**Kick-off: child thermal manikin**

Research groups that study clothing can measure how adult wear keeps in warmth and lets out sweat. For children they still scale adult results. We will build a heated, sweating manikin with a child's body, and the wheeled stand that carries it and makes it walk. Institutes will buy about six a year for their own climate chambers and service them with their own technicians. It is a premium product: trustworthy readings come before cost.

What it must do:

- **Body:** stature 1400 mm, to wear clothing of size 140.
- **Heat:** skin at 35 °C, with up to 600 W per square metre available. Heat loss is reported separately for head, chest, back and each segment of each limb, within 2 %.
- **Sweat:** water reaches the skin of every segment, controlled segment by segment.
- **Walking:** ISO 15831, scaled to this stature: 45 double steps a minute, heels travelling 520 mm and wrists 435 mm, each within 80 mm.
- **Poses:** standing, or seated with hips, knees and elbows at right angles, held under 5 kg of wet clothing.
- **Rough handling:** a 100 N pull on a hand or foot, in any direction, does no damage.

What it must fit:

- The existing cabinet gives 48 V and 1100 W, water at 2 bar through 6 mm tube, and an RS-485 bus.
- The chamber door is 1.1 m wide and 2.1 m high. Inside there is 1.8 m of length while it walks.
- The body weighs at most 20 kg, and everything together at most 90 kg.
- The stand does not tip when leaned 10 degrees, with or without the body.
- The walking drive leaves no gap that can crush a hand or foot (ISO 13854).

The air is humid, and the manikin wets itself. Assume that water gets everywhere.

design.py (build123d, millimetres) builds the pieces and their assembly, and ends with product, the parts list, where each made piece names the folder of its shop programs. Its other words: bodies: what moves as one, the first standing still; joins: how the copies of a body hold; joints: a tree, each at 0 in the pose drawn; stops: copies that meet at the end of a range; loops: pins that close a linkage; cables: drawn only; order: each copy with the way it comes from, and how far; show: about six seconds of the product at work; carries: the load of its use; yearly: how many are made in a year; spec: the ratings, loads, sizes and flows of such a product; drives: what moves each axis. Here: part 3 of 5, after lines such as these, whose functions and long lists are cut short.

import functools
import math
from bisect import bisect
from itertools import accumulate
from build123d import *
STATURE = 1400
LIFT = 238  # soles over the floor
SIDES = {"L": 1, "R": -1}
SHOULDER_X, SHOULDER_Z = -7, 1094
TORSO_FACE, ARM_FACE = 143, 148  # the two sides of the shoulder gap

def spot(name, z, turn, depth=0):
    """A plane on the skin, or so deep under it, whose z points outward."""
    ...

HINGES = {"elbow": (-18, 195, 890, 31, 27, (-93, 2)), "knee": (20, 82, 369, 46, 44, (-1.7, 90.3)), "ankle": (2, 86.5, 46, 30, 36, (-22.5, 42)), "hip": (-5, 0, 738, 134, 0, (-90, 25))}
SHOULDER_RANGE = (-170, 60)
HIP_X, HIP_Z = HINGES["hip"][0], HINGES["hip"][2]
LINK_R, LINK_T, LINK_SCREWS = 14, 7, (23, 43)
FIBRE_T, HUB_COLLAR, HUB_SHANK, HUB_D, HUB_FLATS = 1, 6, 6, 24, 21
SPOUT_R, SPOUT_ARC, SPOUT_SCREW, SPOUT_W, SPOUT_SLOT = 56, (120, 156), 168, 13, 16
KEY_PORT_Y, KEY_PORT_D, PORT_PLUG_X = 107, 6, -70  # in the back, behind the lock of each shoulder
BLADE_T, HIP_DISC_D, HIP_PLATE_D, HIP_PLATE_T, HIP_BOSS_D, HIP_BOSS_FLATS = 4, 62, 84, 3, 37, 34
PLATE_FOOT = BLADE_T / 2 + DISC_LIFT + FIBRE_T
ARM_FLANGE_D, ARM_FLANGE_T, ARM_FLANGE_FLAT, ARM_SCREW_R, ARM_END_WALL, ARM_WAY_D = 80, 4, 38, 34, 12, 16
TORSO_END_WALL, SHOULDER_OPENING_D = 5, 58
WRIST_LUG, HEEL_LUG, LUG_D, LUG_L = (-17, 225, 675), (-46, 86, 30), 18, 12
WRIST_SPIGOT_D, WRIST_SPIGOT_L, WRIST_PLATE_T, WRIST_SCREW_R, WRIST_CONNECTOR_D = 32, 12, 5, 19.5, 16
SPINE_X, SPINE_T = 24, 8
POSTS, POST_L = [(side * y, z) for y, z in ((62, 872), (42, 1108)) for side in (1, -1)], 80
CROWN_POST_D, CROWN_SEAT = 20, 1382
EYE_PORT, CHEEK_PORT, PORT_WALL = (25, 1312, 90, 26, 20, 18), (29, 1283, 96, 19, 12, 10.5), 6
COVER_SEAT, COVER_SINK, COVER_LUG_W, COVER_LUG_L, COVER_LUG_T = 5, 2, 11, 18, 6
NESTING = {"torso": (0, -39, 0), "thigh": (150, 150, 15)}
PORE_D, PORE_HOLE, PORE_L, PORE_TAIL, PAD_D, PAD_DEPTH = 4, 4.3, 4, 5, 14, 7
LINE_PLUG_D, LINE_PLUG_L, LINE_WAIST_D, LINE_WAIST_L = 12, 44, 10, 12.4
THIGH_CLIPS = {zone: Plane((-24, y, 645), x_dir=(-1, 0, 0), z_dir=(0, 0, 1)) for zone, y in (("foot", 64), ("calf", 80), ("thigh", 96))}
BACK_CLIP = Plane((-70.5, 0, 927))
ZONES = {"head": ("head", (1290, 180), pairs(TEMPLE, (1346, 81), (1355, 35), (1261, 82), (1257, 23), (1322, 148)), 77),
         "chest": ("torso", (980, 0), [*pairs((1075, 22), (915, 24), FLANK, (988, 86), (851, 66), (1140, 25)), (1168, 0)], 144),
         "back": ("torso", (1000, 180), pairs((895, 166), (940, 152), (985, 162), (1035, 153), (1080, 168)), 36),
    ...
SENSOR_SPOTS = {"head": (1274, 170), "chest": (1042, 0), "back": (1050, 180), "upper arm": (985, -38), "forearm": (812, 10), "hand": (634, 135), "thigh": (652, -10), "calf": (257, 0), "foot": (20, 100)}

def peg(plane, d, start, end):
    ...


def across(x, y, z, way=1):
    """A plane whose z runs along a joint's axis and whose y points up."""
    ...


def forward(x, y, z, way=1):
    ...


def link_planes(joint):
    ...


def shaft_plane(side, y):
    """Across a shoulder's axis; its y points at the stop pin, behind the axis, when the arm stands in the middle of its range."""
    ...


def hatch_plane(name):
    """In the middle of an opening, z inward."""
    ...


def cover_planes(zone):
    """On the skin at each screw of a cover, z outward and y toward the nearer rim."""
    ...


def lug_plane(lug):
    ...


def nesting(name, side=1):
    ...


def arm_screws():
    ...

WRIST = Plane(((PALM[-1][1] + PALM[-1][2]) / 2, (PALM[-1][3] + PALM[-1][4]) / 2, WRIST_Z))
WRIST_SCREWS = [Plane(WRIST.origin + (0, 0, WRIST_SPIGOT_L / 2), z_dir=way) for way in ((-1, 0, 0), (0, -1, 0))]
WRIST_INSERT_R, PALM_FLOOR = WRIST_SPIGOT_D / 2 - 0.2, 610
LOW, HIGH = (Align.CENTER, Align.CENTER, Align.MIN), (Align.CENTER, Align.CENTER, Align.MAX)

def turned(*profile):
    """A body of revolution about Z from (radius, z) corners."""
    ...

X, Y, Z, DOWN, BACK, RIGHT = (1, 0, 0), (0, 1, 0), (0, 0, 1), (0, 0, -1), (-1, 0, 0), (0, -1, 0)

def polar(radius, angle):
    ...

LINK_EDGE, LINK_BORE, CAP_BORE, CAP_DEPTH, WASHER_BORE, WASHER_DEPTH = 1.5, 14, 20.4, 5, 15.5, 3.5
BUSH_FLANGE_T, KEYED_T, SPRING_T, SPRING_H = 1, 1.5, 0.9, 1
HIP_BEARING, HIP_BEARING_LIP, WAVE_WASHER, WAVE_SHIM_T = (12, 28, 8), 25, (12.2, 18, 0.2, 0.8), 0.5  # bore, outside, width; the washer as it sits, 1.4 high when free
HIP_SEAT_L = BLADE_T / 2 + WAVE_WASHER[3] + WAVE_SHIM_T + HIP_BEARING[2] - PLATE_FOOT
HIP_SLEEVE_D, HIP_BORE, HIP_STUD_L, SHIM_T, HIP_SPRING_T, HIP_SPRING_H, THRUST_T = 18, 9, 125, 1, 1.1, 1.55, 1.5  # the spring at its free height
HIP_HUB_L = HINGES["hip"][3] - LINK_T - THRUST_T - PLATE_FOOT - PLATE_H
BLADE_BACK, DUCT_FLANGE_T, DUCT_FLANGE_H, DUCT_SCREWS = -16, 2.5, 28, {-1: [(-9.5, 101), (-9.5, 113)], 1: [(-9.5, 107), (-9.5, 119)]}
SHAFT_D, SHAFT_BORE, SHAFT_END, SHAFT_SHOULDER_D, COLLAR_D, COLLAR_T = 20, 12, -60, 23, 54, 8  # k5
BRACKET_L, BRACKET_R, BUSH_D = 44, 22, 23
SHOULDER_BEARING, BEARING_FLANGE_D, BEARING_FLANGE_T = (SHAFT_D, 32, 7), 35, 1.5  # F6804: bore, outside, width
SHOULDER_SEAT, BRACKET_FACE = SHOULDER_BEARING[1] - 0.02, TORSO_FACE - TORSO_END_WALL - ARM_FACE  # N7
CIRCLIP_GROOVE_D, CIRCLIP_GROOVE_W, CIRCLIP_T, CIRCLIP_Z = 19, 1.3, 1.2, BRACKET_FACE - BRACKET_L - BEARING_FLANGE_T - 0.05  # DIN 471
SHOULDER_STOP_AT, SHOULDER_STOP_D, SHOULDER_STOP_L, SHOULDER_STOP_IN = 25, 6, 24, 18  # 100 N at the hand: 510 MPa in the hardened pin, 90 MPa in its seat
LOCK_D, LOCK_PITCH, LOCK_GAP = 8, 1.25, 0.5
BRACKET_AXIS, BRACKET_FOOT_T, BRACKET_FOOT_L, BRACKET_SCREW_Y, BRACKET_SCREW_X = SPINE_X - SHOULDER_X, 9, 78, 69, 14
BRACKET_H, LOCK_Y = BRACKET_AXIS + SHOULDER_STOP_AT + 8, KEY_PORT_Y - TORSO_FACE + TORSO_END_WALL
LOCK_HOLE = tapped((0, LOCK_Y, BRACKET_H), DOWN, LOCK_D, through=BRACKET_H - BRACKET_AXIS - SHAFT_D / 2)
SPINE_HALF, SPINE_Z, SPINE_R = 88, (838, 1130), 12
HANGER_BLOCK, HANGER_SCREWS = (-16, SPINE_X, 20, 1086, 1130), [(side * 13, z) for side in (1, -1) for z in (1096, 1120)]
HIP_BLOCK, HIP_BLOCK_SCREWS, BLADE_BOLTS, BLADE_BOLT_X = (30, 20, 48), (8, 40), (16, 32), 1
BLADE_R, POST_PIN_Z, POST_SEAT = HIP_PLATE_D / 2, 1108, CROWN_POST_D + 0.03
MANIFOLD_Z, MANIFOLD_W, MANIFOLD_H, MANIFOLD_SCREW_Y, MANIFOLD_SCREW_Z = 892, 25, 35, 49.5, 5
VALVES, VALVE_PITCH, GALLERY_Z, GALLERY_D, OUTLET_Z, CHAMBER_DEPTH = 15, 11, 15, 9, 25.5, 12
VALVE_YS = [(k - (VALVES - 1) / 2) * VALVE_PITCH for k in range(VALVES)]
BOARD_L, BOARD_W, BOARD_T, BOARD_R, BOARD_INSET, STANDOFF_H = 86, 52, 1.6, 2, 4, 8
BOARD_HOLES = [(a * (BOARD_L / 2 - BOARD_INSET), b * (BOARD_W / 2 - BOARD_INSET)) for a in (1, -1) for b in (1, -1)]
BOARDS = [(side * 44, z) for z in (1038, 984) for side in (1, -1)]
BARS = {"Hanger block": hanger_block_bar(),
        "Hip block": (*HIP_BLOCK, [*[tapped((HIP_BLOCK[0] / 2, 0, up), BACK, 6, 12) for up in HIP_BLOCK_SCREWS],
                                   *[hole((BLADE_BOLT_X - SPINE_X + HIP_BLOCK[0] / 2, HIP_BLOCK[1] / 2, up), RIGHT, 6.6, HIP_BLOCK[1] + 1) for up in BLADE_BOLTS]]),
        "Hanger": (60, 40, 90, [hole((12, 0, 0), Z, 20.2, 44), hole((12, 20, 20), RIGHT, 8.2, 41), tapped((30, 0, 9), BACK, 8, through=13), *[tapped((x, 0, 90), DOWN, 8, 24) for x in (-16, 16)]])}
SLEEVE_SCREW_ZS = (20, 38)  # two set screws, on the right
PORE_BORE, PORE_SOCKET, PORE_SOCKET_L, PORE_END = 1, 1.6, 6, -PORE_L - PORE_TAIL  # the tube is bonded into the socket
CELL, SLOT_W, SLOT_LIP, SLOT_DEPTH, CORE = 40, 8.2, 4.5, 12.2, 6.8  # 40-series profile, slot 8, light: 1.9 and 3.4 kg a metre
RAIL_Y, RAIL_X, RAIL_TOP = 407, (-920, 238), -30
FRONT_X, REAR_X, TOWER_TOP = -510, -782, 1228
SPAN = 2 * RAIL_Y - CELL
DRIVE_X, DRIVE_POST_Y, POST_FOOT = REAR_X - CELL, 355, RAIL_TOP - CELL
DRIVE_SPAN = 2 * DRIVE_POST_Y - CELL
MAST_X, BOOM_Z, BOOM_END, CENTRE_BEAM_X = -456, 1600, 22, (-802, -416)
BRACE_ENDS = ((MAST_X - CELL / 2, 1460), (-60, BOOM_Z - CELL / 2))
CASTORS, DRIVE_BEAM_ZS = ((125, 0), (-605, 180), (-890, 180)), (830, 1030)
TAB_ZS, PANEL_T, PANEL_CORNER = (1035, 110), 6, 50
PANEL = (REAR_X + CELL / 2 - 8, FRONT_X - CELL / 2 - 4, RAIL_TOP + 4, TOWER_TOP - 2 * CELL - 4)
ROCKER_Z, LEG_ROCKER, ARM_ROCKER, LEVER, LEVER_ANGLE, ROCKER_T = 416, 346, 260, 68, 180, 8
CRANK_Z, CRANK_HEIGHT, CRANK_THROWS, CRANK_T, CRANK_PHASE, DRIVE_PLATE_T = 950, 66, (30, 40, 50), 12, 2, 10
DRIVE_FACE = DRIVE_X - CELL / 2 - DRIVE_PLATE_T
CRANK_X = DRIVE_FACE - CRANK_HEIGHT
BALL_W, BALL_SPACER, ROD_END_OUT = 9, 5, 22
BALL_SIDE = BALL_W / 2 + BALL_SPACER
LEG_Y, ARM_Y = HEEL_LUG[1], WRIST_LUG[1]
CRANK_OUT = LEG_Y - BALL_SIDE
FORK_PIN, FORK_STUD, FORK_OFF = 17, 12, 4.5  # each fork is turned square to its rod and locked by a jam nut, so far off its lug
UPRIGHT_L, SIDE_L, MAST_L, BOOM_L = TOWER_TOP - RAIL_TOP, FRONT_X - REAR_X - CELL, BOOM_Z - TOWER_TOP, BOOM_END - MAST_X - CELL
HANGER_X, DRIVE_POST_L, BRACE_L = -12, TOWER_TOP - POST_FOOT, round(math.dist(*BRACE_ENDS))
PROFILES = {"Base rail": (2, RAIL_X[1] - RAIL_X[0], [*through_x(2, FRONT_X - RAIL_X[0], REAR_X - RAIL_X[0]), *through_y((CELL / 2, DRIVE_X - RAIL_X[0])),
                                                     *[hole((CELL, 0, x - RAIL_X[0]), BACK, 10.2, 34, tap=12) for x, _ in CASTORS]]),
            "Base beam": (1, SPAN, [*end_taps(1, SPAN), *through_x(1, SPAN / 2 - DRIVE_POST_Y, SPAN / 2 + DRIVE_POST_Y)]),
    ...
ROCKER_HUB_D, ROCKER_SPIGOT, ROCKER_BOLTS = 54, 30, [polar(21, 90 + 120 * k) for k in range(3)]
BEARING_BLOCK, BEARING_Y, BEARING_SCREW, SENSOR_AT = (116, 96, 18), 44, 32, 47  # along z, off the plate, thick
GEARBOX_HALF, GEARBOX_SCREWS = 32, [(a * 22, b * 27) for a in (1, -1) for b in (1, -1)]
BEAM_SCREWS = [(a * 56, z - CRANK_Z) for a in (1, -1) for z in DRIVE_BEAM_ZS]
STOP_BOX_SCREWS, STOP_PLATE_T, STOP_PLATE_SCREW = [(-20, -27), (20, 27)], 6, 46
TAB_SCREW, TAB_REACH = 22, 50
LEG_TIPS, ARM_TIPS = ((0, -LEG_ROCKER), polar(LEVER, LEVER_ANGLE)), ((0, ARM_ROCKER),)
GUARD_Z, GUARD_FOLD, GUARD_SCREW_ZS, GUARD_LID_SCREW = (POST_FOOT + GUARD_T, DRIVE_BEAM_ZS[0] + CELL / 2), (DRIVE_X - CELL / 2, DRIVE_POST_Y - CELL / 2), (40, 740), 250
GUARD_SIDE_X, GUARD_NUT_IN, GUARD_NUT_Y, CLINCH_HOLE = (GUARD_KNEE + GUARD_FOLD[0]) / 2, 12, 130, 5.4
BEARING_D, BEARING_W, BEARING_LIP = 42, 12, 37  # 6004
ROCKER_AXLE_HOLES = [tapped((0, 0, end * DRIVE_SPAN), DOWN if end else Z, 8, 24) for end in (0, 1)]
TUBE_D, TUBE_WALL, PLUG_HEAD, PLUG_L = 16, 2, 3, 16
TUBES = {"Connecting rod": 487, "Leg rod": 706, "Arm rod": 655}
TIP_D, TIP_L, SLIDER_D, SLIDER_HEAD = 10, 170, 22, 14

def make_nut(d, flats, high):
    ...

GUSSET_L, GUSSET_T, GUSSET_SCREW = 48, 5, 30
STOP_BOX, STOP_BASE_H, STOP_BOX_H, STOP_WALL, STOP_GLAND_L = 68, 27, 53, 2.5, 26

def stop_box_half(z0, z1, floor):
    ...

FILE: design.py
def make_stop_base():
    """With its M20 gland toward +y, and four fixing holes, 40 x 54."""
    gland = across(0, STOP_BOX / 2, STOP_BASE_H / 2)
    with BuildPart() as base:
        add([stop_box_half(0, STOP_BASE_H, STOP_WALL), gland * make_nut(6.2, 22, 6), gland * turned((3.1, 6), (10, 6), (10, STOP_GLAND_L - 5), (6, STOP_GLAND_L), (3.1, STOP_GLAND_L))])
        with GridLocations(*[2 * v for v in STOP_BOX_SCREWS[1]], 2, 2):
            Cylinder(4.5 / 2, STOP_WALL, align=LOW, mode=Mode.SUBTRACT)
    return base.part


def make_stop_lid():
    with BuildPart() as lid:
        add(stop_box_half(STOP_BASE_H, STOP_BOX_H, 0))
        fillet(lid.edges().group_by(Axis.Z)[-1], 2)
    return lid.part


# The four lines lie side by side on the beams: distance from the middle and diameter.
LINES = ((4.5, 8), (12, 6))


def make_cable_tie(high):
    """Drawn closed round a profile and the lines on top of it, its head below."""
    side = [(CELL / 2, -high / 2), (CELL / 2, high / 2), *[(y + 0.3 * d, high / 2 + d + 0.7) for y, d in LINES[::-1]]]
    loop = Wire.make_polygon(side + [(-x, y) for x, y in side[::-1]])
    with BuildPart() as tie:
        extrude(Face(loop.offset_2d(1.3), [loop]), 2.4, both=True)
        with Locations((0, -high / 2)):
            Box(8, 5.6, 7.9, align=(Align.CENTER, Align.MAX, Align.CENTER))
    return tie.part


GLAND_D, GLAND_BORE, GLAND_THREAD, GLAND_H = 16, 10, 7, 23


def make_gland():
    """Body, seal and dome nut as one, on the outer face of the sheet at z = 0."""
    with BuildPart() as gland:
        add(turned((GLAND_BORE / 2, -GLAND_THREAD), (GLAND_D / 2, -GLAND_THREAD), (GLAND_D / 2, 0), (9, 0), (9, GLAND_H - 5), (6, GLAND_H), (GLAND_BORE / 2, GLAND_H)))
        add([make_nut(GLAND_D, 19, 5.5), Pos(0, 0, 6.5) * make_nut(GLAND_D, 19, 8)])
    return gland.part


def make_elbow():
    with BuildPart() as elbow:
        add([peg(Plane.XY, 10, -7, 0), peg(Plane.XY, 14, 0, 12), peg(across(0, 0, 6), 9, 0, 18)])
        add([peg(Plane.XY, 5, -7, 9), peg(across(0, 0, 6), 4, 0, 18)], mode=Mode.SUBTRACT)
    return elbow.part


# Bought bodies of revolution, as (radius, z) corners.
FITTINGS = {"eye socket": [(0, -14), (10, -14), (10, 0), (12, 0), (12, 2.5), (10, 2.5), (10, 12), (8.5, 12), (8.5, 4), (0, 4)],
            "eye plug": [(0, 4.2), (8.4, 4.2), (8.4, 12), (10, 12), (10, 4), (11.5, 4), (11.5, 17), (9.5, 18), (9.5, 44), (8, 46), (8, 58), (6, 60), (6, 76), (0, 76)],
            "data socket": [(0, -14), (10, -14), (10, 0), (12, 0), (12, 2.5), (8, 2.5), (8, 12), (6.5, 12), (6.5, 4), (0, 4)],
            "data plug": [(0, 4.2), (6.4, 4.2), (6.4, 12), (8, 12), (8, 4), (11.5, 4), (11.5, 17), (9.5, 18), (9.5, 44), (8, 46), (8, 58), (6, 60), (6, 76), (0, 76)],
            "wrist connector": [(0, -WRIST_SPIGOT_L - WRIST_PLATE_T), (WRIST_CONNECTOR_D / 2, -WRIST_SPIGOT_L - WRIST_PLATE_T), (WRIST_CONNECTOR_D / 2, 0), (10, 0), (10, 2), (8, 2), (8, 15), (6, 18), (0, 18)],
            "port plug": [(0, 0), (2.6, 0), (KEY_PORT_D / 2 + 0.15, 2), (KEY_PORT_D / 2 + 0.15, 9), (0, 9)],
            "line connector": [(r, side * z) for side in (-1, 1) for r, z in [(0, LINE_PLUG_L / 2), (4.5, LINE_PLUG_L / 2), (LINE_PLUG_D / 2, LINE_PLUG_L / 2 - 6),
                                                                              (LINE_PLUG_D / 2, LINE_WAIST_L / 2), (LINE_WAIST_D / 2, LINE_WAIST_L / 2)][::-side]],
            "clinch nut": [(2, -0.9), (CLINCH_HOLE / 2, -0.9), (CLINCH_HOLE / 2, 0), (3.95, 0), (3.95, 2), (2, 2)],
            "plug boot": [(0, 76), (6, 76), (6, 90), (4.5, 98), (0, 98)],
            "cheek socket": [(2, -18), (3, -18), (3, -12), (6, -12), (6, 0), (8.5, 0), (8.5, 3), (7.5, 3), (7.5, 18), (6, 18), (6, 6), (2, 6)],
            "cheek plug": [(2, 7), (6, 7), (6, 18), (7, 18), (7, 30), (5.5, 32), (5.5, 44), (3, 44), (3, 50), (2, 50)],
            "valve": [(0, -CHAMBER_DEPTH + 0.2), (1.6, -CHAMBER_DEPTH + 0.2), (1.6, -6), (3, -6), (3, 0), (5, 0), (5, 22), (3, 22), (3, 26), (0, 26)],
            "barb": [(0.6, -4), (1.5, -4), (1.5, 0), (2.5, 0), (2.5, 3), (2.2, 3), (2.2, 8), (1, 8), (1, 4), (0.6, 4)],
            "splitter": [(0, 0), (6, 0), (6, 4), (4, 6), (0, 6)],
            "step sensor": [(0, 1.5), (4, 1.5), (4, -26), (2.5, -26), (2.5, -28), (0, -28)],  # 1 mm from the crank
            "skin sensor": [(0, 0), (PORE_D / 2, 0), (PORE_D / 2, -PORE_L), (1.6, -PORE_L), (1.6, PORE_END), (0, PORE_END)],
            "stop button": [(0, 0), (14.75, 0), (14.75, 11), (9, 11), (9, 20), (20, 20), (20, 30), (17, 36), (10.5, 39), (0, 39)]}


def make_socket(name, flats):
    """A panel socket, with two flats along its fixing thread."""
    with BuildPart() as socket:
        add(turned(*FITTINGS[name]))
        with Locations(*[(side * (flats / 2 + 5), 0, 0) for side in (1, -1)]):
            Box(10, 2 * flats, 2 * flats, align=HIGH, mode=Mode.SUBTRACT)
    return socket.part


def make_stud(d, length):
    return turned((0, 0), (d / 2, 0), (d / 2, 0.1 * d - length), (0.4 * d, -length), (0, -length))


CASTOR_D = 100  # wheel diameter
CASTOR_W = 32  # tread width
CASTOR_H = 128  # height from the floor to the head's top
CASTOR_OFF = 36  # axle's distance from the swivel axis
CASTOR_HEAD = 50  # swivel head diameter
CASTOR_CUP = 5  # height of the head's fixed cup
CASTOR_T = 2.5  # sheet thickness of the fork
CASTOR_KING = 12  # diameter of the king pin
CASTOR_STEM = 12  # stem diameter
CASTOR_STEML = 25  # stem length above the head
CASTOR_HUB = 36  # room between the fork's legs, the hub's length
CASTOR_AXLE = 8  # axle diameter
CASTOR_REACH = 98.0  # farthest reach behind the swivel axis: the wheel or the pedal


def make_castor_head():
    down = (Align.CENTER, Align.CENTER, Align.MAX)
    with BuildPart() as head:
        Cylinder(CASTOR_HEAD / 2, CASTOR_CUP, align=down)
        fillet(head.edges().sort_by(Axis.Z)[-1], CASTOR_CUP * 0.5)
        Cylinder(CASTOR_KING / 2, CASTOR_CUP + CASTOR_T + 2.4, align=down)
        with Locations((0, 0, -CASTOR_CUP - CASTOR_T - 0.4)):
            Cylinder(CASTOR_KING / 2 + 2.5, 2, align=down)  # the king pin's riveted end, under the fork
        Cylinder(CASTOR_STEM / 2, CASTOR_STEML, align=LOW)
        chamfer(head.edges().sort_by(Axis.Z)[-1], 1)
    return head.part


def make_castor_fork():
    top = -CASTOR_CUP - 0.2
    axle = CASTOR_D / 2 - CASTOR_H
    with BuildPart() as fork:
        with BuildSketch(Plane.XY.offset(top)):
            Circle(CASTOR_HEAD / 2)
            Rectangle(CASTOR_HEAD * 0.7, CASTOR_HUB + 2 * CASTOR_T)
        extrude(amount=-CASTOR_T)
        for s in (-1, 1):  # the legs trail back to the axle
            with BuildSketch(Plane.XZ.offset(s * (CASTOR_HUB + CASTOR_T) / 2)):
                with Locations((0, top - CASTOR_T / 2)):
                    Rectangle(CASTOR_HEAD * 0.7, CASTOR_T)
                with Locations((CASTOR_OFF, axle)):
                    Circle(CASTOR_AXLE * 1.3)
                make_hull()
            extrude(amount=CASTOR_T / 2, both=True)
        with BuildSketch(Plane.XZ):  # the brake pedal lies over the wheel, drawn released
            with Locations((CASTOR_OFF, axle)):
                Circle(CASTOR_D / 2 + 4.5)
                Circle(CASTOR_D / 2 + 2, mode=Mode.SUBTRACT)
                with Locations((0, CASTOR_D / 2)):
                    Rectangle(CASTOR_D * 0.54, CASTOR_D * 0.3, mode=Mode.INTERSECT)
            with Locations((CASTOR_REACH, axle + CASTOR_D * 0.42 + 1.5)):
                Rectangle(CASTOR_REACH - CASTOR_OFF - CASTOR_D * 0.25, 3, align=(Align.MAX, Align.MIN))
        extrude(amount=CASTOR_HUB / 2, both=True)
        with Locations(Location((CASTOR_OFF, 0, axle), (90, 0, 0))):
            Cylinder(CASTOR_AXLE / 2, CASTOR_HUB + 2 * CASTOR_T)
            Cylinder(CASTOR_AXLE * 0.85, CASTOR_HUB + 2 * CASTOR_T + CASTOR_AXLE * 0.8)  # axle heads
            Cylinder(CASTOR_AXLE * 0.85, CASTOR_HUB, mode=Mode.SUBTRACT)
            Cylinder(CASTOR_AXLE / 2, CASTOR_HUB)
        Cylinder(CASTOR_KING / 2 + 0.1, 2 * (CASTOR_CUP + CASTOR_T + 0.2), mode=Mode.SUBTRACT)
    return fork.part


def make_castor_wheel():
    with BuildPart() as wheel:
        with Locations(Location((CASTOR_OFF, 0, CASTOR_D / 2 - CASTOR_H), (90, 0, 0))):
            Cylinder(CASTOR_D / 2, CASTOR_W)
            fillet(wheel.edges().filter_by(GeomType.CIRCLE), CASTOR_W * 0.2)
            Cylinder(CASTOR_D * 0.37, CASTOR_W, mode=Mode.SUBTRACT)
            Cylinder(CASTOR_D * 0.37, CASTOR_W * 0.5)  # the wheel's web, set in from the tread
            Cylinder(CASTOR_AXLE * 1.15, CASTOR_HUB - 0.4)
            Cylinder(CASTOR_AXLE / 2 + 0.1, CASTOR_HUB, mode=Mode.SUBTRACT)
    return wheel.part


ARM_SWING = {"L": 6, "R": -1}
ROCKER_AT, CRANK_AT, HIP_AT, SHOULDER_AT = (DRIVE_X, ROCKER_Z), (CRANK_X, CRANK_Z), (HIP_X, HIP_Z), (SHOULDER_X, SHOULDER_Z)
HEEL_PIN, WRIST_PIN = ((lug[0] - FORK_OFF - FORK_PIN, lug[2]) for lug in (HEEL_LUG, WRIST_LUG))


def swung(point, about, angle):
    """A point (x, z) after a turn about y."""
    u, w = point[0] - about[0], point[1] - about[1]
    c, s = math.cos(math.radians(angle)), math.sin(math.radians(angle))
    return about[0] + u * c + w * s, about[1] - u * s + w * c


def follow(point, about, driver, length):
    """The turn of a lever that keeps its pin a rod's length from the driving pin."""
    angle = 0
    for _ in range(20):
        off = lambda a: math.dist(swung(point, about, a), driver) - length
        angle -= off(angle) * 0.01 / (off(angle + 0.01) - off(angle))
    return angle


def turn_about(about, angle):
    return Pos(about[0], 0, about[1] + LIFT) * Rot(0, angle, 0) * Pos(-about[0], 0, -about[1])


def offset_from(about, step):
    return about[0] + step[0], about[1] + step[1]


LEG_PIN, LEVER_PIN, ARM_PIN = (offset_from(ROCKER_AT, tip) for tip in (*LEG_TIPS, *ARM_TIPS))

CRANK_PINS = {s: offset_from(CRANK_AT, polar(side * CRANK_THROWS[-1], LEVER_ANGLE)) for s, side in SIDES.items()}
ROD_ENDS = 2 * (ROD_END_OUT + PLUG_HEAD)
ROCKER_SWING = {s: follow(LEVER_PIN, ROCKER_AT, swung(CRANK_PINS[s], CRANK_AT, CRANK_PHASE), TUBES["Connecting rod"] + ROD_ENDS) for s in SIDES}
LEG_SWING = {s: follow(HEEL_PIN, HIP_AT, swung(LEG_PIN, ROCKER_AT, ROCKER_SWING[s]), TUBES["Leg rod"] + ROD_ENDS) for s in SIDES}
POSE = {"crank": turn_about(CRANK_AT, CRANK_PHASE)}
for s in SIDES:
    POSE[f"rocker {s}"] = turn_about(ROCKER_AT, ROCKER_SWING[s])
    POSE.update({f"{link} {s}": turn_about(HIP_AT, LEG_SWING[s]) for link in ("thigh", "calf", "foot")})
    POSE.update({f"{link} {s}": turn_about(SHOULDER_AT, ARM_SWING[s]) for link in ("upper arm", "forearm")})


def pose(body):
    return POSE.get(body, Pos(0, 0, LIFT))


def at(body, point):
    return [round(v, 3) for v in (pose(body) * Pos(*point)).position]


def toward(body, way):
    return [round(v, 4) for v in (pose(body) * Pos(*way)).position - pose(body).position]


# ---------------------------------------------------------------- where each copy goes, in the order of assembly
PLACES, BODY_OF, JOINS, JOINTS, STOPS, LOOPS, CABLES, STEPS = {}, {}, [], [], [], [], [], [[]]


def placed(piece, body, where):
    PLACES.setdefault(piece, []).append(pose(body) * (where.location if isinstance(where, Plane) else where))
    BODY_OF[copy := f"{piece}-{len(PLACES[piece])}"] = body
    return copy


def step(copies, body, *moves):
    """The copies come in together; the moves lead from their place outward."""
    way = dict(path=[toward(body, m) for m in moves]) if len(moves) > 1 else {"from": toward(body, Vector(moves[0]).normalized()), "travel": round(Vector(moves[0]).length, 1)} if moves else {}
    STEPS[-1].append({"put": copies, **way})


def put(piece, body, where, *moves, on=None, by="glue"):
    """One copy; a number for a move means so far along the z of its plane."""
    step([copy := placed(piece, body, where)], body, *[where.z_dir * m if isinstance(m, (int, float)) else m for m in moves])
    if on:
        JOINS.append([copy, on, by])
    return copy


def screw(size, body, plane, kind="Screw"):
    return put(f"{kind} {size}", body, plane, int(size.split("x")[1]) + 2)


def frame_screw(size, plane):
    """Its flange bears on both lips of a slot."""
    return screw(size, "frame", plane, "Flange screw")


def begin():
    STEPS.append([])


def end(name):
    steps = STEPS.pop()
    STEPS[0].append({"group": name, "steps": steps})
    return "@" + name


def plane(origin, z_dir, x_dir=None):
    return Plane(origin, x_dir=x_dir, z_dir=z_dir)


def sided(p, side):
    """The same plane on the left or the right."""
    flip = lambda v: Vector(v.X, side * v.Y, v.Z)
    return Plane(flip(p.origin), x_dir=flip(p.x_dir) * side, z_dir=flip(p.z_dir))


def shifted(p, x=0, y=0, z=0, over=False):
    return Plane(p.from_local_coords((x, y, z)), x_dir=p.x_dir * (-1 if over else 1), z_dir=p.z_dir * (-1 if over else 1))


def hinge(name, on, moves, point, frame=None, **more):
    JOINTS.append({"name": name, "type": "hinge", "on": on, "moves": moves, "at": at(frame or moves, point), "axis": [0, 1, 0], **more})


def title(zone, s=""):
    return f"{zone.capitalize()} {s}".strip()


def wind(piece, body, shell):
    STEPS[-1].append({"put": [heater := placed(piece, body, Location())], "in_place": "wound"})
    JOINS.append([heater, shell, "glue"])  # by its resin


def cover_of(zone):
    return "sole" if zone == "foot" else zone + " cover"


def fit_out(zone, shell, body, s="", *way_out):
    """Splitter, winding, sensor and pores of one zone."""
    name, place, pores, _ = ZONES[zone]
    side = SIDES.get(s, 1)
    put("Splitter", body, sided(shifted(spot(name, *place, PAD_DEPTH), over=True), side), *[(m[0], side * m[1], m[2]) if isinstance(m, tuple) else m for m in way_out], on=shell)
    wind(title(zone + " winding", s), body, shell)
    put("Skin sensor", body, sided(spot(name, *SENSOR_SPOTS[zone]), side), 12, on=shell)
    for pore in pores:
        put("Pore insert", body, sided(spot(name, *pore), side), 12, on=shell)


def limb(zone, s, body, *way_out, hubs=None, inserts=None):
    """One shell with all that is bonded into it, still open."""
    side = SIDES[s]
    shell = put(title(zone, s), body, nesting(zone, side).inverse() if zone in NESTING else Location())
    fit_out(zone, shell, body, s, *way_out)
    for p in link_planes(inserts) if inserts else ():
        for up in LINK_SCREWS:
            insert(5, body, shifted(sided(p, side), 0, up, -LINK_T), shell)
    for p in link_planes(hubs) if hubs else ():
        put("Hub", body, sided(p, side).offset(-LINK_T - FIBRE_T), 25, on=shell)
    if hubs:
        put(title(hubs + " seal"), body, Pos(0, (side - 1) * HINGES[hubs][1], 0), (0, 0, 20), on=shell)
    for p in cover_planes(zone):
        insert(3, body, sided(p, side).offset(-COVER_SEAT), shell)
    put(title(cover_of(zone) + " gasket", s), body, Location(), cover_way(zone, side), on=shell)
    begin()
    wind(title(cover_of(zone) + " winding", s), body, put(title(cover_of(zone), s), body, Location()))
    end(f"{cover_of(zone)} {s}")
    return shell


def cover_way(zone, side):
    return sided(hatch_plane(zone), side).z_dir * (-20 if zone in ("hand", "foot") else -60)


def close(zone, s, body):
    """A cover goes on once the lines behind it are joined."""
    step([f"@{cover_of(zone)} {s}"], body, cover_way(zone, SIDES[s]))
    for p in cover_planes(zone):
        screw("M3x8", body, sided(p, SIDES[s]).offset(-COVER_SINK))


def insert(d, body, p, shell, far=20):
    put(f"Insert M{d}", body, p, far, on=shell, by="press")  # knurled and melted in


def bushed_link(body, p):
    """A link with its bush, which is sold oversize, pressed in; returns the copy and its group."""
    begin()
    link = put("Link", body, p)
    put("Pivot bush", body, p.offset(-CAP_DEPTH), 15, on=link, by="press")
    return link, end(link.lower().replace("-", " "))


def bearing(name, p, outer_body, inner_body, seat, *moves):
    """Both rings, the outer one pressed into its seat; returns the inner one."""
    rings = placed(f"{name} outer ring", outer_body, p), placed(f"{name} inner ring", inner_body, p)
    step(list(rings), "frame", *moves)
    JOINS.append([rings[0], seat, "press"])
    return rings[1]


def pivot_stack(seat, body):
    """What lies on the flange of a bush."""
    put("Keyed washer", body, seat.offset(BUSH_FLANGE_T), 25)
    put("Disc spring", body, top := seat.offset(BUSH_FLANGE_T + KEYED_T), 25)
    put("Pivot screw", body, top.offset(SPRING_H), 25)  # its nip sets the friction; a low-strength thread lock keeps it against shaking


def hip_stack(seat):
    put("Hip shim", "frame", seat.offset(BUSH_FLANGE_T), 25)
    put("Hip spring", "frame", top := seat.offset(BUSH_FLANGE_T + SHIM_T), 25)
    put("Hip nut", "frame", top.offset(HIP_SPRING_H), 25)  # just touching its spring; a nylon patch on the stud keeps it there


def couple(joint, s, upper, lower, stop):
    """The links of a joint, each with its friction stack; stop names the two copies that end its range."""
    for p in link_planes(joint):
        p = sided(p, SIDES[s])
        piece, thick = ("Thrust washer", THRUST_T) if joint == "hip" else ("Friction washer", FIBRE_T)
        washer = put(piece, lower, p.offset(-LINK_T - thick), 25)
        link, group = bushed_link(upper, p)
        step([group], upper, p.z_dir * 25)
        for up in LINK_SCREWS:
            put("Link washer", upper, shifted(p, 0, up, -WASHER_DEPTH), 20)
            screw("M5x10", upper, shifted(p, 0, up, 1.2 - WASHER_DEPTH))
        if joint == "hip":
            hip_stack(p.offset(-CAP_DEPTH))
        else:
            pivot_stack(p.offset(-CAP_DEPTH), lower)
    x, y, z, half, _, (low, high) = HINGES[joint]
    swing = LEG_SWING[s] if joint == "hip" else 0
    limits = [round(low - swing, 1), round(high - swing, 1)]
    hinge(f"{joint} {s}", upper, lower, (x, SIDES[s] * (y or half / 2), z), range=limits, **({} if joint == "hip" else {"holds_by": [washer, link]}))
    STOPS.extend({"joint": f"{joint} {s}", "at": limit, "between": stop} for limit in limits)


def fit_fork(lug, s, body, shell):
    p = sided(lug_plane(lug), SIDES[s])
    insert(6, body, p, shell)
    begin()
    fork = put("Fork", body, p.offset(FORK_OFF))
    put("Jam nut M6", body, p, -12)
    step([end(fork.lower().replace("-", " "))], body, p.z_dir * 15)


def build_bracket(s):
    """The bracket of a shoulder with its bearings, stop pin and lock; returns the group, the pin, the inner rings and the lock's tip."""
    side = SIDES[s]
    face = across(SHOULDER_X, side * (ARM_FACE + BRACKET_FACE), SHOULDER_Z, side)
    begin()
    bracket = put("Shoulder bracket", "frame", plane((SPINE_X, face.origin.Y, SHOULDER_Z), BACK, (0, 0, side)))
    inner_rings = [bearing("Shoulder bearing", p, "frame", f"upper arm {s}", bracket, p.z_dir * -15) for p in (shifted(face, z=BEARING_FLANGE_T, over=True), face.offset(-BRACKET_L - BEARING_FLANGE_T))]
    pin = put("Shoulder stop pin", "frame", shifted(face, side * SHOULDER_STOP_AT, 0, -SHOULDER_STOP_IN), 30, on=bracket, by="press")
    lock = [placed(piece, f"shoulder lock {s}", forward(SHOULDER_X - SHAFT_D / 2 - LOCK_GAP, side * KEY_PORT_Y, SHOULDER_Z, -1)) for piece in ("Lock screw", "Lock screw tip")]
    step(lock, "frame", (-25, 0, 0))
    return end(f"bracket {s}"), pin, inner_rings, lock[1]


def build_arm(s):
    """A whole arm with its shoulder, built on the bench."""
    side, upper, lower = SIDES[s], f"upper arm {s}", f"forearm {s}"
    wrist = [sided(p, side) for p in WRIST_SCREWS]
    begin()
    hand = limb("hand", s, lower, (0, -4, 0), (0, -45, -23))
    fit_fork(WRIST_LUG, s, lower, hand)
    for p in wrist:
        insert(3, lower, p.offset(WRIST_INSERT_R), hand)
    put("Wrist connector", lower, sided(WRIST, side).offset(WRIST_SPIGOT_L), 25, on=hand)
    close("hand", s, lower)
    hand_group = end(f"hand {s}")
    begin()
    forearm = limb("forearm", s, lower, (-100, 0, 0), hubs="elbow")
    put("Wrist gasket", lower, sided(WRIST, side), -20, on=forearm)
    step([hand_group], lower, (0, 0, -40))
    for p in wrist:
        screw("M3x8", lower, p.offset(WRIST_SCREW_R))
    close("forearm", s, lower)
    forearm_group = end(lower)
    bracket_group, pin, inner_rings, tip = build_bracket(s)
    begin()
    shell = limb("upper arm", s, upper, (-110, 0, 0), inserts="elbow")
    step([forearm_group], lower, (0, 0, -70))
    couple("elbow", s, upper, lower, [shell, forearm])
    face = shaft_plane(side, ARM_FACE)
    for x, y in arm_screws():
        insert(5, upper, shifted(face, x, y, ARM_FLANGE_T, over=True), shell)
    shaft = put("Shoulder shaft", upper, face, -20)
    for x, y in arm_screws():
        screw("M5x10", upper, shifted(face, x, y, over=True))
    step([bracket_group], "frame", face.z_dir * -70)
    JOINS.extend([inner, shaft, "press"] for inner in inner_rings)
    put("Circlip", upper, face.offset(CIRCLIP_Z - CIRCLIP_T), -15, on=shaft, by="snap")
    close("upper arm", s, upper)
    limits = [limit - ARM_SWING[s] for limit in SHOULDER_RANGE]
    out, locked = (360 * travel / LOCK_PITCH for travel in (LOCK_GAP - LOCK_HOLE["depth"], LOCK_GAP))
    hinge(f"shoulder {s}", "frame", upper, face.offset(BRACKET_FACE - BRACKET_L / 2).origin, range=limits)
    JOINTS.append({"name": f"shoulder lock {s}", "type": "screw", "on": "frame", "moves": f"shoulder lock {s}", "at": at("frame", (SPINE_X - BRACKET_H, side * KEY_PORT_Y, SHOULDER_Z)),
                   "axis": list(X), "pitch": LOCK_PITCH, "range": [out, locked], "comes_out": True})
    STOPS.extend([*({"joint": f"shoulder {s}", "at": limit, "between": [pin, shaft]} for limit in limits), {"joint": f"shoulder lock {s}", "at": locked, "between": [tip, shaft]}])
    return end(f"arm {s}")


def build_leg(s):
    side, thigh, calf, foot = SIDES[s], f"thigh {s}", f"calf {s}", f"foot {s}"
    begin()
    foot_shell = limb("foot", s, foot, (0, 0, -50), hubs="ankle")
    fit_fork(HEEL_LUG, s, foot, foot_shell)
    close("foot", s, foot)
    foot_group = end(foot)
    begin()
    calf_shell = limb("calf", s, calf, (-130, 0, 0), hubs="knee", inserts="ankle")
    step([foot_group], foot, (0, 0, -70))
    couple("ankle", s, calf, foot, [calf_shell, foot_shell])
    close("calf", s, calf)
    calf_group = end(calf)
    inside = across(HIP_X, side * PLATE_FOOT, HIP_Z, side)
    begin()
    hip_plate = put("Hip plate", thigh, inside)
    bearing("Hip bearing", inside.offset(HIP_SEAT_L - HIP_BEARING[2]), thigh, "frame", hip_plate, inside.z_dir * -15)
    plate_group = end(f"hip plate {s}")
    begin()
    shell = limb("thigh", s, thigh, (-180, 0, 0), inserts="knee")
    step([plate_group], thigh, inside.z_dir * -25)
    JOINS.append([hip_plate, shell, "glue"])
    put("Hip friction disc", thigh, inside.offset(-FIBRE_T), -15, on=hip_plate)
    put("Hip hub", thigh, sided(link_planes("hip")[0], side).offset(-LINK_T - THRUST_T), HIP_HUB_L + 10, on=shell)
    step([calf_group], calf, (0, 0, -90))
    couple("knee", s, thigh, calf, [shell, calf_shell])
    return end(f"leg {s}"), hip_plate, shell


def behind_spine(y, z, out=0):
    return plane((SPINE_X - out, y, z), BACK, RIGHT)


def build_skeleton():
    legs = {s: build_leg(s) for s in SIDES}
    begin()
    put("Spine plate", "frame", forward(SPINE_X, 0, 0))
    put("Hanger block", "frame", Pos((HANGER_BLOCK[0] + HANGER_BLOCK[1]) / 2, 0, HANGER_BLOCK[3]), (-20, 0, 0))
    for y, z in HANGER_SCREWS:
        screw("M6x16", "frame", forward(SPINE_X + SPINE_T, y, z))
    put("Crown post", "frame", Plane((0, 0, HANGER_BLOCK[3])), 50)
    put("Post pin", "frame", across(0, HANGER_BLOCK[2], POST_PIN_Z), 45, on="Hanger block-1", by="press")
    middle = plane((HIP_X, 0, HIP_Z), RIGHT, X)
    blade = put("Hip blade", "frame", middle.offset(-BLADE_T / 2), (-20, 0, 0))
    put("Hip axle", "frame", across(HIP_X, 0, HIP_Z), 20, on=blade, by="stake")
    for side in (1, -1):
        y = side * (BLADE_T + HIP_BLOCK[1]) / 2
        put("Hip block", "frame", Pos(SPINE_X - HIP_BLOCK[0] / 2, y, SPINE_Z[0]), (-20, 0, 0))
        for up in HIP_BLOCK_SCREWS:
            screw("M6x16", "frame", forward(SPINE_X + SPINE_T, y, SPINE_Z[0] + up))
    for up in BLADE_BOLTS:
        screw("M6x55", "frame", across(BLADE_BOLT_X, BLADE_T / 2 + HIP_BLOCK[1], SPINE_Z[0] + up))
        put("Lock nut M6", "frame", across(BLADE_BOLT_X, -BLADE_T / 2 - HIP_BLOCK[1], SPINE_Z[0] + up, -1), 15)
    spout = shifted(middle, *polar(SPOUT_R, SPOUT_SCREW))
    for piece, way in (("Hip duct", -1), ("Hip duct lid", 1)):
        half = put(piece, "frame", middle, 20 * way)
        for x, up in DUCT_SCREWS[way]:
            screw("M3x6", "frame", shifted(middle, x, up, way * (BLADE_T / 2 + DUCT_FLANGE_T), over=way < 0))
        if way < 0:
            insert(3, "frame", spout, half)
    screw("M3x6", "frame", spout.offset(DUCT_FLANGE_T))
    put("Manifold", "frame", plane((SPINE_X, 0, MANIFOLD_Z), Z, RIGHT), (-30, 0, 0))
    for side in (1, -1):
        screw("M4x30", "frame", behind_spine(side * MANIFOLD_SCREW_Y, MANIFOLD_Z + MANIFOLD_SCREW_Z, MANIFOLD_W))
        put("Water elbow", "frame", plane((SPINE_X - MANIFOLD_W / 2, side * SPINE_HALF, MANIFOLD_Z + GALLERY_Z), (0, side, 0), (0, 0, -side)), 12)
    step([placed("Valve", "frame", Pos(SPINE_X - MANIFOLD_W / 2, y, MANIFOLD_Z + MANIFOLD_H)) for y in VALVE_YS], "frame", (0, 0, 15))
    step([placed("Barb", "frame", behind_spine(y, MANIFOLD_Z + OUTLET_Z, MANIFOLD_W)) for y in VALVE_YS], "frame", (-8, 0, 0))
    for y, z in BOARDS:
        step([placed("Board standoff", "frame", behind_spine(y + a, z + b)) for a, b in BOARD_HOLES], "frame", (-10, 0, 0))
        put("Zone board", "frame", behind_spine(y, z, STANDOFF_H), 20)
        step([placed("Screw M3x6", "frame", behind_spine(y + a, z + b, STANDOFF_H + BOARD_T)) for a, b in BOARD_HOLES], "frame", (-10, 0, 0))
    for s, side in SIDES.items():
        put("Hip stud", "frame", across(HIP_X, side * (1 + HIP_STUD_L), HIP_Z, side), 15)  # with thread lock
        put("Wave washer", "frame", seat := across(HIP_X, side * BLADE_T / 2, HIP_Z, side), HIP_STUD_L + 5)
        put("Bearing shim", "frame", seat.offset(WAVE_WASHER[3]), HIP_STUD_L + 5)
        step([legs[s][0]], "frame", (0, side * (HIP_STUD_L + 15), 0))
        for p in THIGH_CLIPS.values():
            put("Line connector", f"thigh {s}", sided(p, side), (-70, 0, 0), on=legs[s][2], by="snap")
    return end("skeleton"), {s: [hip_plate, blade] for s, (_, hip_plate, _) in legs.items()}


def build_chest():
    begin()
    chest = put("Chest", "frame", nesting("torso").inverse())
    fit_out("chest", chest, "frame", "", (-180, 0, 0))
    for y, z in POSTS:
        insert(5, "frame", forward(SPINE_X + SPINE_T, y, z, -1), chest, 160)
    for s, side in SIDES.items():
        for up in LINK_SCREWS:
            insert(5, "frame", shifted(sided(link_planes("hip")[0], side), 0, up, -LINK_T), chest)
        put("Port plug", "frame", forward(PORT_PLUG_X, side * KEY_PORT_Y, SHOULDER_Z, -1), 12, on=chest, by="press")
    put("Back gasket", "frame", Location(), (-60, 0, 0), on=chest)
    put("Neck gasket", "frame", Location(), (0, 0, 30), on=chest)
    return end("chest")


def build_head():
    begin()
    head = put("Head", "frame", Location())
    fit_out("head", head, "frame", "", (62, 0, 0), (0, 0, -140))
    for (y, z, x, *_), sockets, nut in ((EYE_PORT, ("Data socket", "Eye socket"), "Eye nut"), (CHEEK_PORT, ("Cheek socket",) * 2, "Cheek nut")):
        for side, socket in zip((1, -1), sockets):
            put(socket, "frame", forward(x, side * y, z), 40)
            put(nut, "frame", forward(x - PORT_WALL, side * y, z, -1), (-25, 0, 0), (PORT_WALL + 20 - x, -side * y, 0), (0, 0, -170))
    return end("head")


def build_figure():
    (skeleton, hip_stops), chest, head, arms = build_skeleton(), build_chest(), build_head(), {s: build_arm(s) for s in SIDES}
    begin()
    fit_out("back", cover := put("Back cover", "frame", Location()), "frame", "", 30)
    put("Line connector", "frame", BACK_CLIP, (25, 0, 0), on=cover, by="snap")
    back = end("back")
    begin()
    step([skeleton], "frame")
    step([chest], "frame", (0, 0, 760))
    for s, side in SIDES.items():
        couple("hip", s, "frame", f"thigh {s}", hip_stops[s])
        step([arms[s]], "frame", (0, side * 95, 0))
        for up in (1, -1):
            screw("M6x16", "frame", behind_spine(side * (TORSO_FACE - TORSO_END_WALL - BRACKET_SCREW_Y), SHOULDER_Z + up * BRACKET_SCREW_X, BRACKET_FOOT_T))
    put("Set collar", "frame", seat := plane((0, 0, CROWN_SEAT - 14), Z, Y), 150)
    put("Set screw M6x6", "frame", plane(seat.from_local_coords((0, 16, 7)), BACK), 10)
    step([head], "frame", (0, 0, 340))
    put("Crown sleeve", "frame", Plane((0, 0, STATURE)), 120)
    for z in SLEEVE_SCREW_ZS:
        put("Set screw M5x6", "frame", across(0, -CROWN_POST_D / 2 - 6, STATURE + z, -1), 10)
    # All lines are now plugged in and leak-tested through the open back; the back cover's own are joined last, by its connector.
    for s in SIDES:
        close("thigh", s, f"thigh {s}")
    for y, z in POSTS:
        put("Cover post", "frame", behind_spine(y, z), 130)
    step([back], "frame", (-60, 0, 0))
    for y, z in POSTS:
        put("Screw M5x10", "frame", behind_spine(y, z, POST_L + 4), 40)
    return end("figure")


def slot_nut(size, face, along, travel):
    """A nut under the lips of a slot, slid in from the end of its profile."""
    put(f"Slot nut {size}", "frame", plane(face.offset(-SLOT_LIP).origin, face.z_dir, along), Vector(along) * travel)


def rod(name, s, y, start, finish, body):
    """A tube with a rod end at each of two pins; returns its group."""
    a, b = Vector(start[0], y, start[1]), Vector(finish[0], y, finish[1])
    line, length = plane(a, b - a, Vector(Y).cross(b - a)), (b - a).length
    begin()
    tube = put(name, body, line.offset(ROD_END_OUT + PLUG_HEAD))
    for way, pin in ((shifted(line, over=True), a), (line.offset(length), b)):
        if name == "Arm rod" and pin is b:
            slider = line.offset(ROD_END_OUT + PLUG_HEAD + TUBES[name])
            put("Rod slider", body, slider, 25, on=tube)
            put("Rod tip", body, way.offset(-ROD_END_OUT), TIP_L)
            put("Set screw M5x6", body, plane(slider.from_local_coords((0, TIP_D / 2 + 6, SLIDER_HEAD / 2)), slider.y_dir), 10)
        else:
            put("Rod plug", body, way.offset(-ROD_END_OUT - PLUG_HEAD), 25, on=tube)
        put("Jam nut M6", body, way.offset(-ROD_END_OUT), 10)
        ball = placed("Rod end ball", body, way)
        step([placed("Rod end", body, way), ball], body, way.z_dir * 25)
        BALLS[name, s, pin is b] = ball
    return end(body)


BALLS = {}


def build_drive():
    begin()
    put("Drive plate", "frame", plane((DRIVE_FACE + DRIVE_PLATE_T, 0, CRANK_Z), BACK, RIGHT))
    axis = lambda y, side=1: plane((CRANK_X, y, CRANK_Z), (0, side, 0), (0, 0, -side))
    keyed_plane = plane((CRANK_X, 0, CRANK_Z), RIGHT, (*polar(1, LEVER_ANGLE)[:1], 0, polar(1, LEVER_ANGLE)[1]))
    case, output = placed("Gearmotor", "frame", axis(0)), placed("Gearmotor output", "crank", keyed_plane)
    step([case, output], "frame", (-30, 0, 0))
    for y, up in GEARBOX_SCREWS:
        screw("M6x20", "frame", forward(DRIVE_FACE + DRIVE_PLATE_T, y, CRANK_Z + up))
    begin()
    shaft = put("Crankshaft", "crank", keyed_plane)
    put("Key", "crank", keyed_plane, keyed_plane.y_dir * 10, on=shaft, by="press")
    step([end("crankshaft")], "frame", (0, 140, 0))
    for s, side in SIDES.items():
        outside = BEARING_Y + BEARING_BLOCK[2]
        block = put("Bearing block", "frame", axis(side * outside, side), 50)
        for up in (1, -1):
            screw("M6x20", "frame", forward(DRIVE_FACE + DRIVE_PLATE_T, side * (outside - BEARING_BLOCK[2] / 2), CRANK_Z + up * BEARING_SCREW))
        JOINS.append([bearing("Bearing", axis(side * (outside - BEARING_W), side), "frame", "crank", block, (0, side * 40, 0)), shaft, "press"])
        if side > 0:
            put("Step sensor", "frame", across(CRANK_X, outside, CRANK_Z + SENSOR_AT), 30)
            put("Sensor nut", "frame", across(CRANK_X, BEARING_Y, CRANK_Z + SENSOR_AT, -1), 11, (0, 0, 30))
        put("Crank spacer", "crank", axis(side * outside, side), 25)
        web = plane((CRANK_X, side * (CRANK_OUT - CRANK_T), CRANK_Z), (0, side, 0), keyed_plane.x_dir * side)
        crank = put("Crank", "crank", web, 25)
        put("Crank pin", "crank", plane(web.from_local_coords((0, 20, CRANK_T / 2)), web.y_dir, web.z_dir), 45, on=crank, by="press")
    hinge("crank", "frame", "crank", (CRANK_X, 0, CRANK_Z))
    return end("drive")


def build_rockers():
    hubs = {}
    for s, side in SIDES.items():
        body, inner = f"rocker {s}", LEG_Y + BALL_SIDE
        flat = lambda y: plane((DRIVE_X, side * y + ROCKER_T / 2, ROCKER_Z), RIGHT, X)
        begin()
        hub = put("Rocker hub", body, plane((DRIVE_X, side * (LEG_Y + ARM_Y) / 2, ROCKER_Z), RIGHT, X))
        for piece, y, way in (("Leg rocker", inner, -side), ("Arm rocker", ARM_Y - BALL_SIDE, side)):
            put(piece, body, flat(y - way * side * ROCKER_T / 2), (0, way * 20, 0))
            for x, up in ROCKER_BOLTS:
                screw("M5x16", body, across(DRIVE_X + x, side * y, ROCKER_Z + up, way))
            put("Rocker bush", body, across(DRIVE_X, side * y, ROCKER_Z, way), 25, on=hub, by="press")
        hubs[s] = end(body)
        hinge(body, "frame", body, (DRIVE_X, side * (LEG_Y + ARM_Y) / 2, ROCKER_Z))
    begin()
    put("Rocker axle", "frame", across(DRIVE_X, -DRIVE_SPAN / 2, ROCKER_Z))
    for s, side in SIDES.items():
        def collar(y):
            seat = across(DRIVE_X, side * y, ROCKER_Z, side)
            put("Set collar", "frame", seat, DRIVE_SPAN / 2)
            put("Set screw M6x6", "frame", plane(seat.from_local_coords((0, 16, 7)), Z), 10)
        collar(LEG_Y + BALL_SIDE - 1.6 - 14)
        step([hubs[s]], "frame", (0, side * DRIVE_SPAN / 2, 0))
        collar(ARM_Y - BALL_SIDE + 1.6)
    return end("rockers")


def beam(piece, x, z):
    return put(piece, "frame", plane((x, -PROFILES[piece][1] / 2, z), Y, X))


def build_boom():
    begin()
    centre = put("Centre beam", "frame", plane((CENTRE_BEAM_X[0], 0, TOWER_TOP + CELL / 2), X, DOWN))
    for x in (FRONT_X, REAR_X):
        slot_nut("M8", plane((x, 0, TOWER_TOP), DOWN), BACK, x - CENTRE_BEAM_X[0] + 15)
    mast = put("Mast", "frame", Plane((MAST_X, 0, TOWER_TOP + CELL)), 20)
    for side in (1, -1):
        frame_screw("M8x60", plane((MAST_X + side * CELL / 2, 0, TOWER_TOP), DOWN))
    (x0, z0), (x1, z1) = BRACE_ENDS
    x1 = x0 + math.sqrt(BRACE_L ** 2 - (z1 - z0) ** 2)
    way = Vector(x1 - x0, 0, z1 - z0).normalized()
    slot_nut("M8", across(x0, -CELL / 2, z0, -1), Z, BOOM_Z + CELL - z0 + 15)
    boom = put("Boom", "frame", plane((MAST_X + CELL, 0, BOOM_Z), X, DOWN), 20)
    for side in (1, -1):
        frame_screw("M8x100", forward(MAST_X - CELL, 0, BOOM_Z + side * CELL / 2, -1))
    slot_nut("M8", across(x1, -CELL / 2, z1, -1), X, BOOM_END - x1 + 15)
    foot = plane((x0, -CELL, z0), way, way.cross(Vector(RIGHT)))
    brace = put("Brace", "frame", foot.offset(-CELL / 2), (0, -20, 0))
    for x, z in ((x0, z0), (x1, z1)):
        frame_screw("M8x50", across(x, -1.5 * CELL, z, -1))
    for cap in (shifted(foot, z=-CELL / 2, over=True), foot.offset(BRACE_L + CELL / 2)):
        put("End cap", "frame", cap, 15, on=brace, by="press")
    put("Hanger", "frame", Plane((HANGER_X, 0, BOOM_Z - CELL - BARS["Hanger"][2])), -20)
    for x in (-16, 16):
        frame_screw("M8x100", Plane((HANGER_X + x, 0, BOOM_Z + CELL)))
    put("Wide end cap", "frame", plane((BOOM_END, 0, BOOM_Z), X, DOWN), 15, on=boom, by="press")
    put("Wide end cap", "frame", Plane((MAST_X, 0, BOOM_Z + CELL)), 15, on=mast, by="press")
    for x, way in zip(CENTRE_BEAM_X, (-1, 1)):
        put("End cap", "frame", forward(x, 0, TOWER_TOP + CELL / 2, way), 15, on=centre, by="press")
    return end("boom")


STOP_AT_Z, SERVICE_BOX, SERVICE_Z = 920, (160, 110, 70), 1080
SERVICE_PLUGS = [(x, up, 20, 14) for up in (22, -22) for x in (-56, -28, 0, 28, 56)]


def build_side(s):
    """A base rail with its castors, uprights and guard."""
    side = SIDES[s]
    y, inside = side * RAIL_Y, side * (RAIL_Y - CELL / 2)
    begin()
    rail = put("Base rail", "frame", plane((RAIL_X[0], y, RAIL_TOP - CELL), X, DOWN))
    foot = (FRONT_X - CELL / 2, y, RAIL_TOP)
    slot_nut("M8", Plane((foot[0] - GUSSET_SCREW, y, RAIL_TOP)), BACK, foot[0] - RAIL_X[0])
    slot_nut("M8", across(DRIVE_X + CELL / 2 + GUSSET_SCREW, inside, POST_FOOT - CELL / 2, -side), BACK, foot[0] - RAIL_X[0])
    for x, way in zip(RAIL_X, (-1, 1)):
        put("Wide end cap", "frame", plane((x, y, RAIL_TOP - CELL), (way, 0, 0), DOWN), 15, on=rail, by="press")
    for x, trail in CASTORS:
        stem, name = Location((x, y, RAIL_TOP - 2 * CELL), trail), f"castor {len(PLACES.get('Castor head', [])) + 1}"
        step([placed("Castor head", "frame", stem), placed("Castor fork", name, stem), placed("Castor wheel", name + " wheel", stem)], "frame", (0, 0, -35))
        JOINTS.append({"name": name, "type": "hinge", "on": "frame", "moves": name, "at": at("frame", stem.position), "axis": [0, 0, 1]})
        hinge(name + " wheel", name, name + " wheel", (stem * Pos(CASTOR_OFF, 0, CASTOR_D / 2 - CASTOR_H)).position)
    put("Upright", "frame", Plane((FRONT_X, y, RAIL_TOP)), 30)
    frame_screw("M8x100", plane((FRONT_X, y, RAIL_TOP - 2 * CELL), DOWN))
    slot_nut("M8", forward(foot[0], y, RAIL_TOP + GUSSET_SCREW, -1), Z, UPRIGHT_L)
    for z in TAB_ZS[::-1]:
        for up in (-TAB_SCREW, TAB_SCREW):
            slot_nut("M6", across(FRONT_X, inside, z + up, -side), Z, TOWER_TOP - z + 50)
    slot_nut("M8", across(FRONT_X, inside, TOWER_TOP - CELL - GUSSET_SCREW, -side), Z, 100)
    gusset(plane(foot, Y, BACK))
    put("Upright", "frame", Plane((REAR_X, y, RAIL_TOP)), 30)
    frame_screw("M8x100", plane((REAR_X, y, RAIL_TOP - 2 * CELL), DOWN))
    put("Guard panel", "frame", plane((PANEL[0], y + PANEL_T / 2, PANEL[2]), RIGHT, X), (0, 0, UPRIGHT_L))
    put("Side beam", "frame", plane((REAR_X + CELL / 2, y, TOWER_TOP - 1.5 * CELL), X, DOWN), (0, 0, 90))
    for x, way in ((REAR_X, -1), (FRONT_X, 1)):
        frame_screw("M8x60", forward(x + way * CELL / 2, y, TOWER_TOP - 1.5 * CELL, way))
    for z in TAB_ZS:
        put("Panel spacer", "frame", across(FRONT_X - TAB_REACH, y - side * PANEL_T / 2, z, -side), 20)
        put("Panel tab", "frame", plane((FRONT_X, inside, z), (0, -side, 0), X), 20)
        for up in (TAB_SCREW, -TAB_SCREW):
            screw("M6x12", "frame", across(FRONT_X, inside - side * 3, z + up, -side))
        screw("M6x35", "frame", across(FRONT_X - TAB_REACH, inside - side * 3, z, -side))
        put("Lock nut M6", "frame", across(FRONT_X - TAB_REACH, y + side * PANEL_T / 2, z, side), 15)
    if side < 0:
        face = plane((REAR_X, y - CELL / 2, STOP_AT_Z), RIGHT, Z)
        on_slot("Stop plate", face, STOP_PLATE_SCREW, STOP_PLATE_T, "M6x16", TOWER_TOP - STOP_AT_Z + 70)
        put("Stop station", "frame", face := face.offset(STOP_PLATE_T), 20)
        for a, b in STOP_BOX_SCREWS:
            put("Screw M4x8", "frame", shifted(face, a, b, STOP_WALL), 40)
        step([placed("Stop lid", "frame", face), placed("Stop button", "frame", face.offset(STOP_BOX_H))], "frame", face.z_dir * 20)
    return end(f"side {s}")

def gusset(corner):
    put("Gusset", "frame", corner, (corner.x_dir + corner.y_dir) * 3, corner.z_dir * 50)
    for along, off in ((corner.x_dir, corner.y_dir), (corner.y_dir, corner.x_dir)):
        put("Screw M8x16", "frame", plane(corner.origin + along * GUSSET_SCREW + off * GUSSET_T, off), off * 17, along * 25)


def on_slot(piece, face, reach, thick, size, travel):
    """A piece that two screws hold on one slot of a profile."""
    lugs = [shifted(face, way * reach) for way in (-1, 1)]
    for lug in lugs:
        slot_nut("M6", lug, tuple(face.x_dir), travel)
    put(piece, "frame", face, 20)
    for lug in lugs:
        screw(size, "frame", lug.offset(thick))


def build_drive_frame():
    """Two posts with the beams of the drive and the axle of the rockers between them."""
    drive, between = build_drive(), [build_rockers()]
    for z in DRIVE_BEAM_ZS:
        begin()
        beam("Drive beam", DRIVE_X, z)
        for y, _ in BEAM_SCREWS[::2]:
            slot_nut("M8", forward(DRIVE_X - CELL / 2, y, z, -1), (0, math.copysign(1, y), 0), DRIVE_SPAN / 2)
        for side in (1, -1) if z + CELL / 2 == GUARD_Z[1] else ():
            slot_nut("M8", Plane((DRIVE_X, side * GUARD_LID_SCREW, GUARD_Z[1])), (0, side, 0), DRIVE_SPAN / 2)
        between.append(end(f"drive beam {len(between)}"))
    begin()
    for side in (1, -1):
        post = put("Drive post", "frame", Plane((DRIVE_X, side * DRIVE_POST_Y, POST_FOOT)), (0, side * 30, 0))
        for group in between if side > 0 else ():
            step([group], "frame", (0, -30, 0))
        for z in (ROCKER_Z, *DRIVE_BEAM_ZS):
            frame_screw("M8x60", across(DRIVE_X, side * (DRIVE_POST_Y + CELL / 2), z, side))
        for z in GUARD_SCREW_ZS:
            slot_nut("M8", forward(DRIVE_X - CELL / 2, side * DRIVE_POST_Y, z, -1), Z, TOWER_TOP - z + 15)
        if side < 0:
            on_slot("Service box", plane((DRIVE_X - CELL / 2, -DRIVE_POST_Y, SERVICE_Z), BACK, Z), SERVICE_BOX[0] / 2 + 10, 3, "M6x12", TOWER_TOP - SERVICE_Z + 110)
        put("End cap", "frame", Plane((DRIVE_X, side * DRIVE_POST_Y, TOWER_TOP)), 15, on=post, by="press")
    step([drive], "frame", (-40, 0, 0))
    for y, up in BEAM_SCREWS:
        screw("M8x20", "frame", forward(DRIVE_FACE, y, CRANK_Z + up, -1))
    return end("drive frame")


def build_stand():
    sides, drive_frame, boom = {s: build_side(s) for s in SIDES}, build_drive_frame(), build_boom()
    top, base = TOWER_TOP - CELL / 2, POST_FOOT - CELL / 2
    begin()
    beam("Top beam", FRONT_X, top)
    for side in (1, -1):
        slot_nut("M8", plane((FRONT_X, side * (SPAN / 2 - GUSSET_SCREW), TOWER_TOP - CELL), DOWN), (0, side, 0), 50)
    front = end("front beam")
    begin()
    beam("Top beam", REAR_X, top)
    for side in (1, -1):
        slot_nut("M8", forward(REAR_X - CELL / 2, side * DRIVE_POST_Y, top, -1), (0, side, 0), SPAN / 2 - DRIVE_POST_Y + 15)
    rear = end("rear beam")
    begin()
    put("Base beam", "frame", plane((DRIVE_X, -SPAN / 2, base), Y, DOWN))
    for side in (1, -1):
        slot_nut("M8", forward(DRIVE_X + CELL / 2, side * (SPAN / 2 - GUSSET_SCREW), base), (0, side, 0), 50)
        slot_nut("M8", Plane((DRIVE_X, side * GUARD_LID_SCREW, POST_FOOT)), (0, side, 0), SPAN / 2 - GUARD_LID_SCREW + 15)
    bottom = end("base beam")
    begin()
    step([sides["L"]], "frame")
    for group in (bottom, front, rear):
        step([group], "frame", (0, -30, 0))
    for s, side in SIDES.items():
        if side < 0:
            step([sides[s]], "frame", (0, -30, 0))
        for x, z in ((FRONT_X, top), (REAR_X, top), (DRIVE_X, base)):
            frame_screw("M8x60", across(x, side * (RAIL_Y + CELL / 2), z, side))
        gusset(plane((FRONT_X, side * SPAN / 2, TOWER_TOP - CELL), (side, 0, 0), (0, -side, 0)))
        gusset(plane((DRIVE_X + CELL / 2, side * SPAN / 2, base), (0, 0, -side), X))
    step([boom], "frame", (0, 0, 30))
    for x in (FRONT_X, REAR_X):
        frame_screw("M8x50", plane((x, 0, TOWER_TOP - CELL), DOWN))
    step([drive_frame], "frame", (-120, 0, 0))
    for side in (1, -1):
        frame_screw("M8x60", plane((DRIVE_X, side * DRIVE_POST_Y, POST_FOOT - CELL), DOWN))
        frame_screw("M8x50", forward(DRIVE_X - CELL / 2, side * DRIVE_POST_Y, top, -1))
    return end("stand")
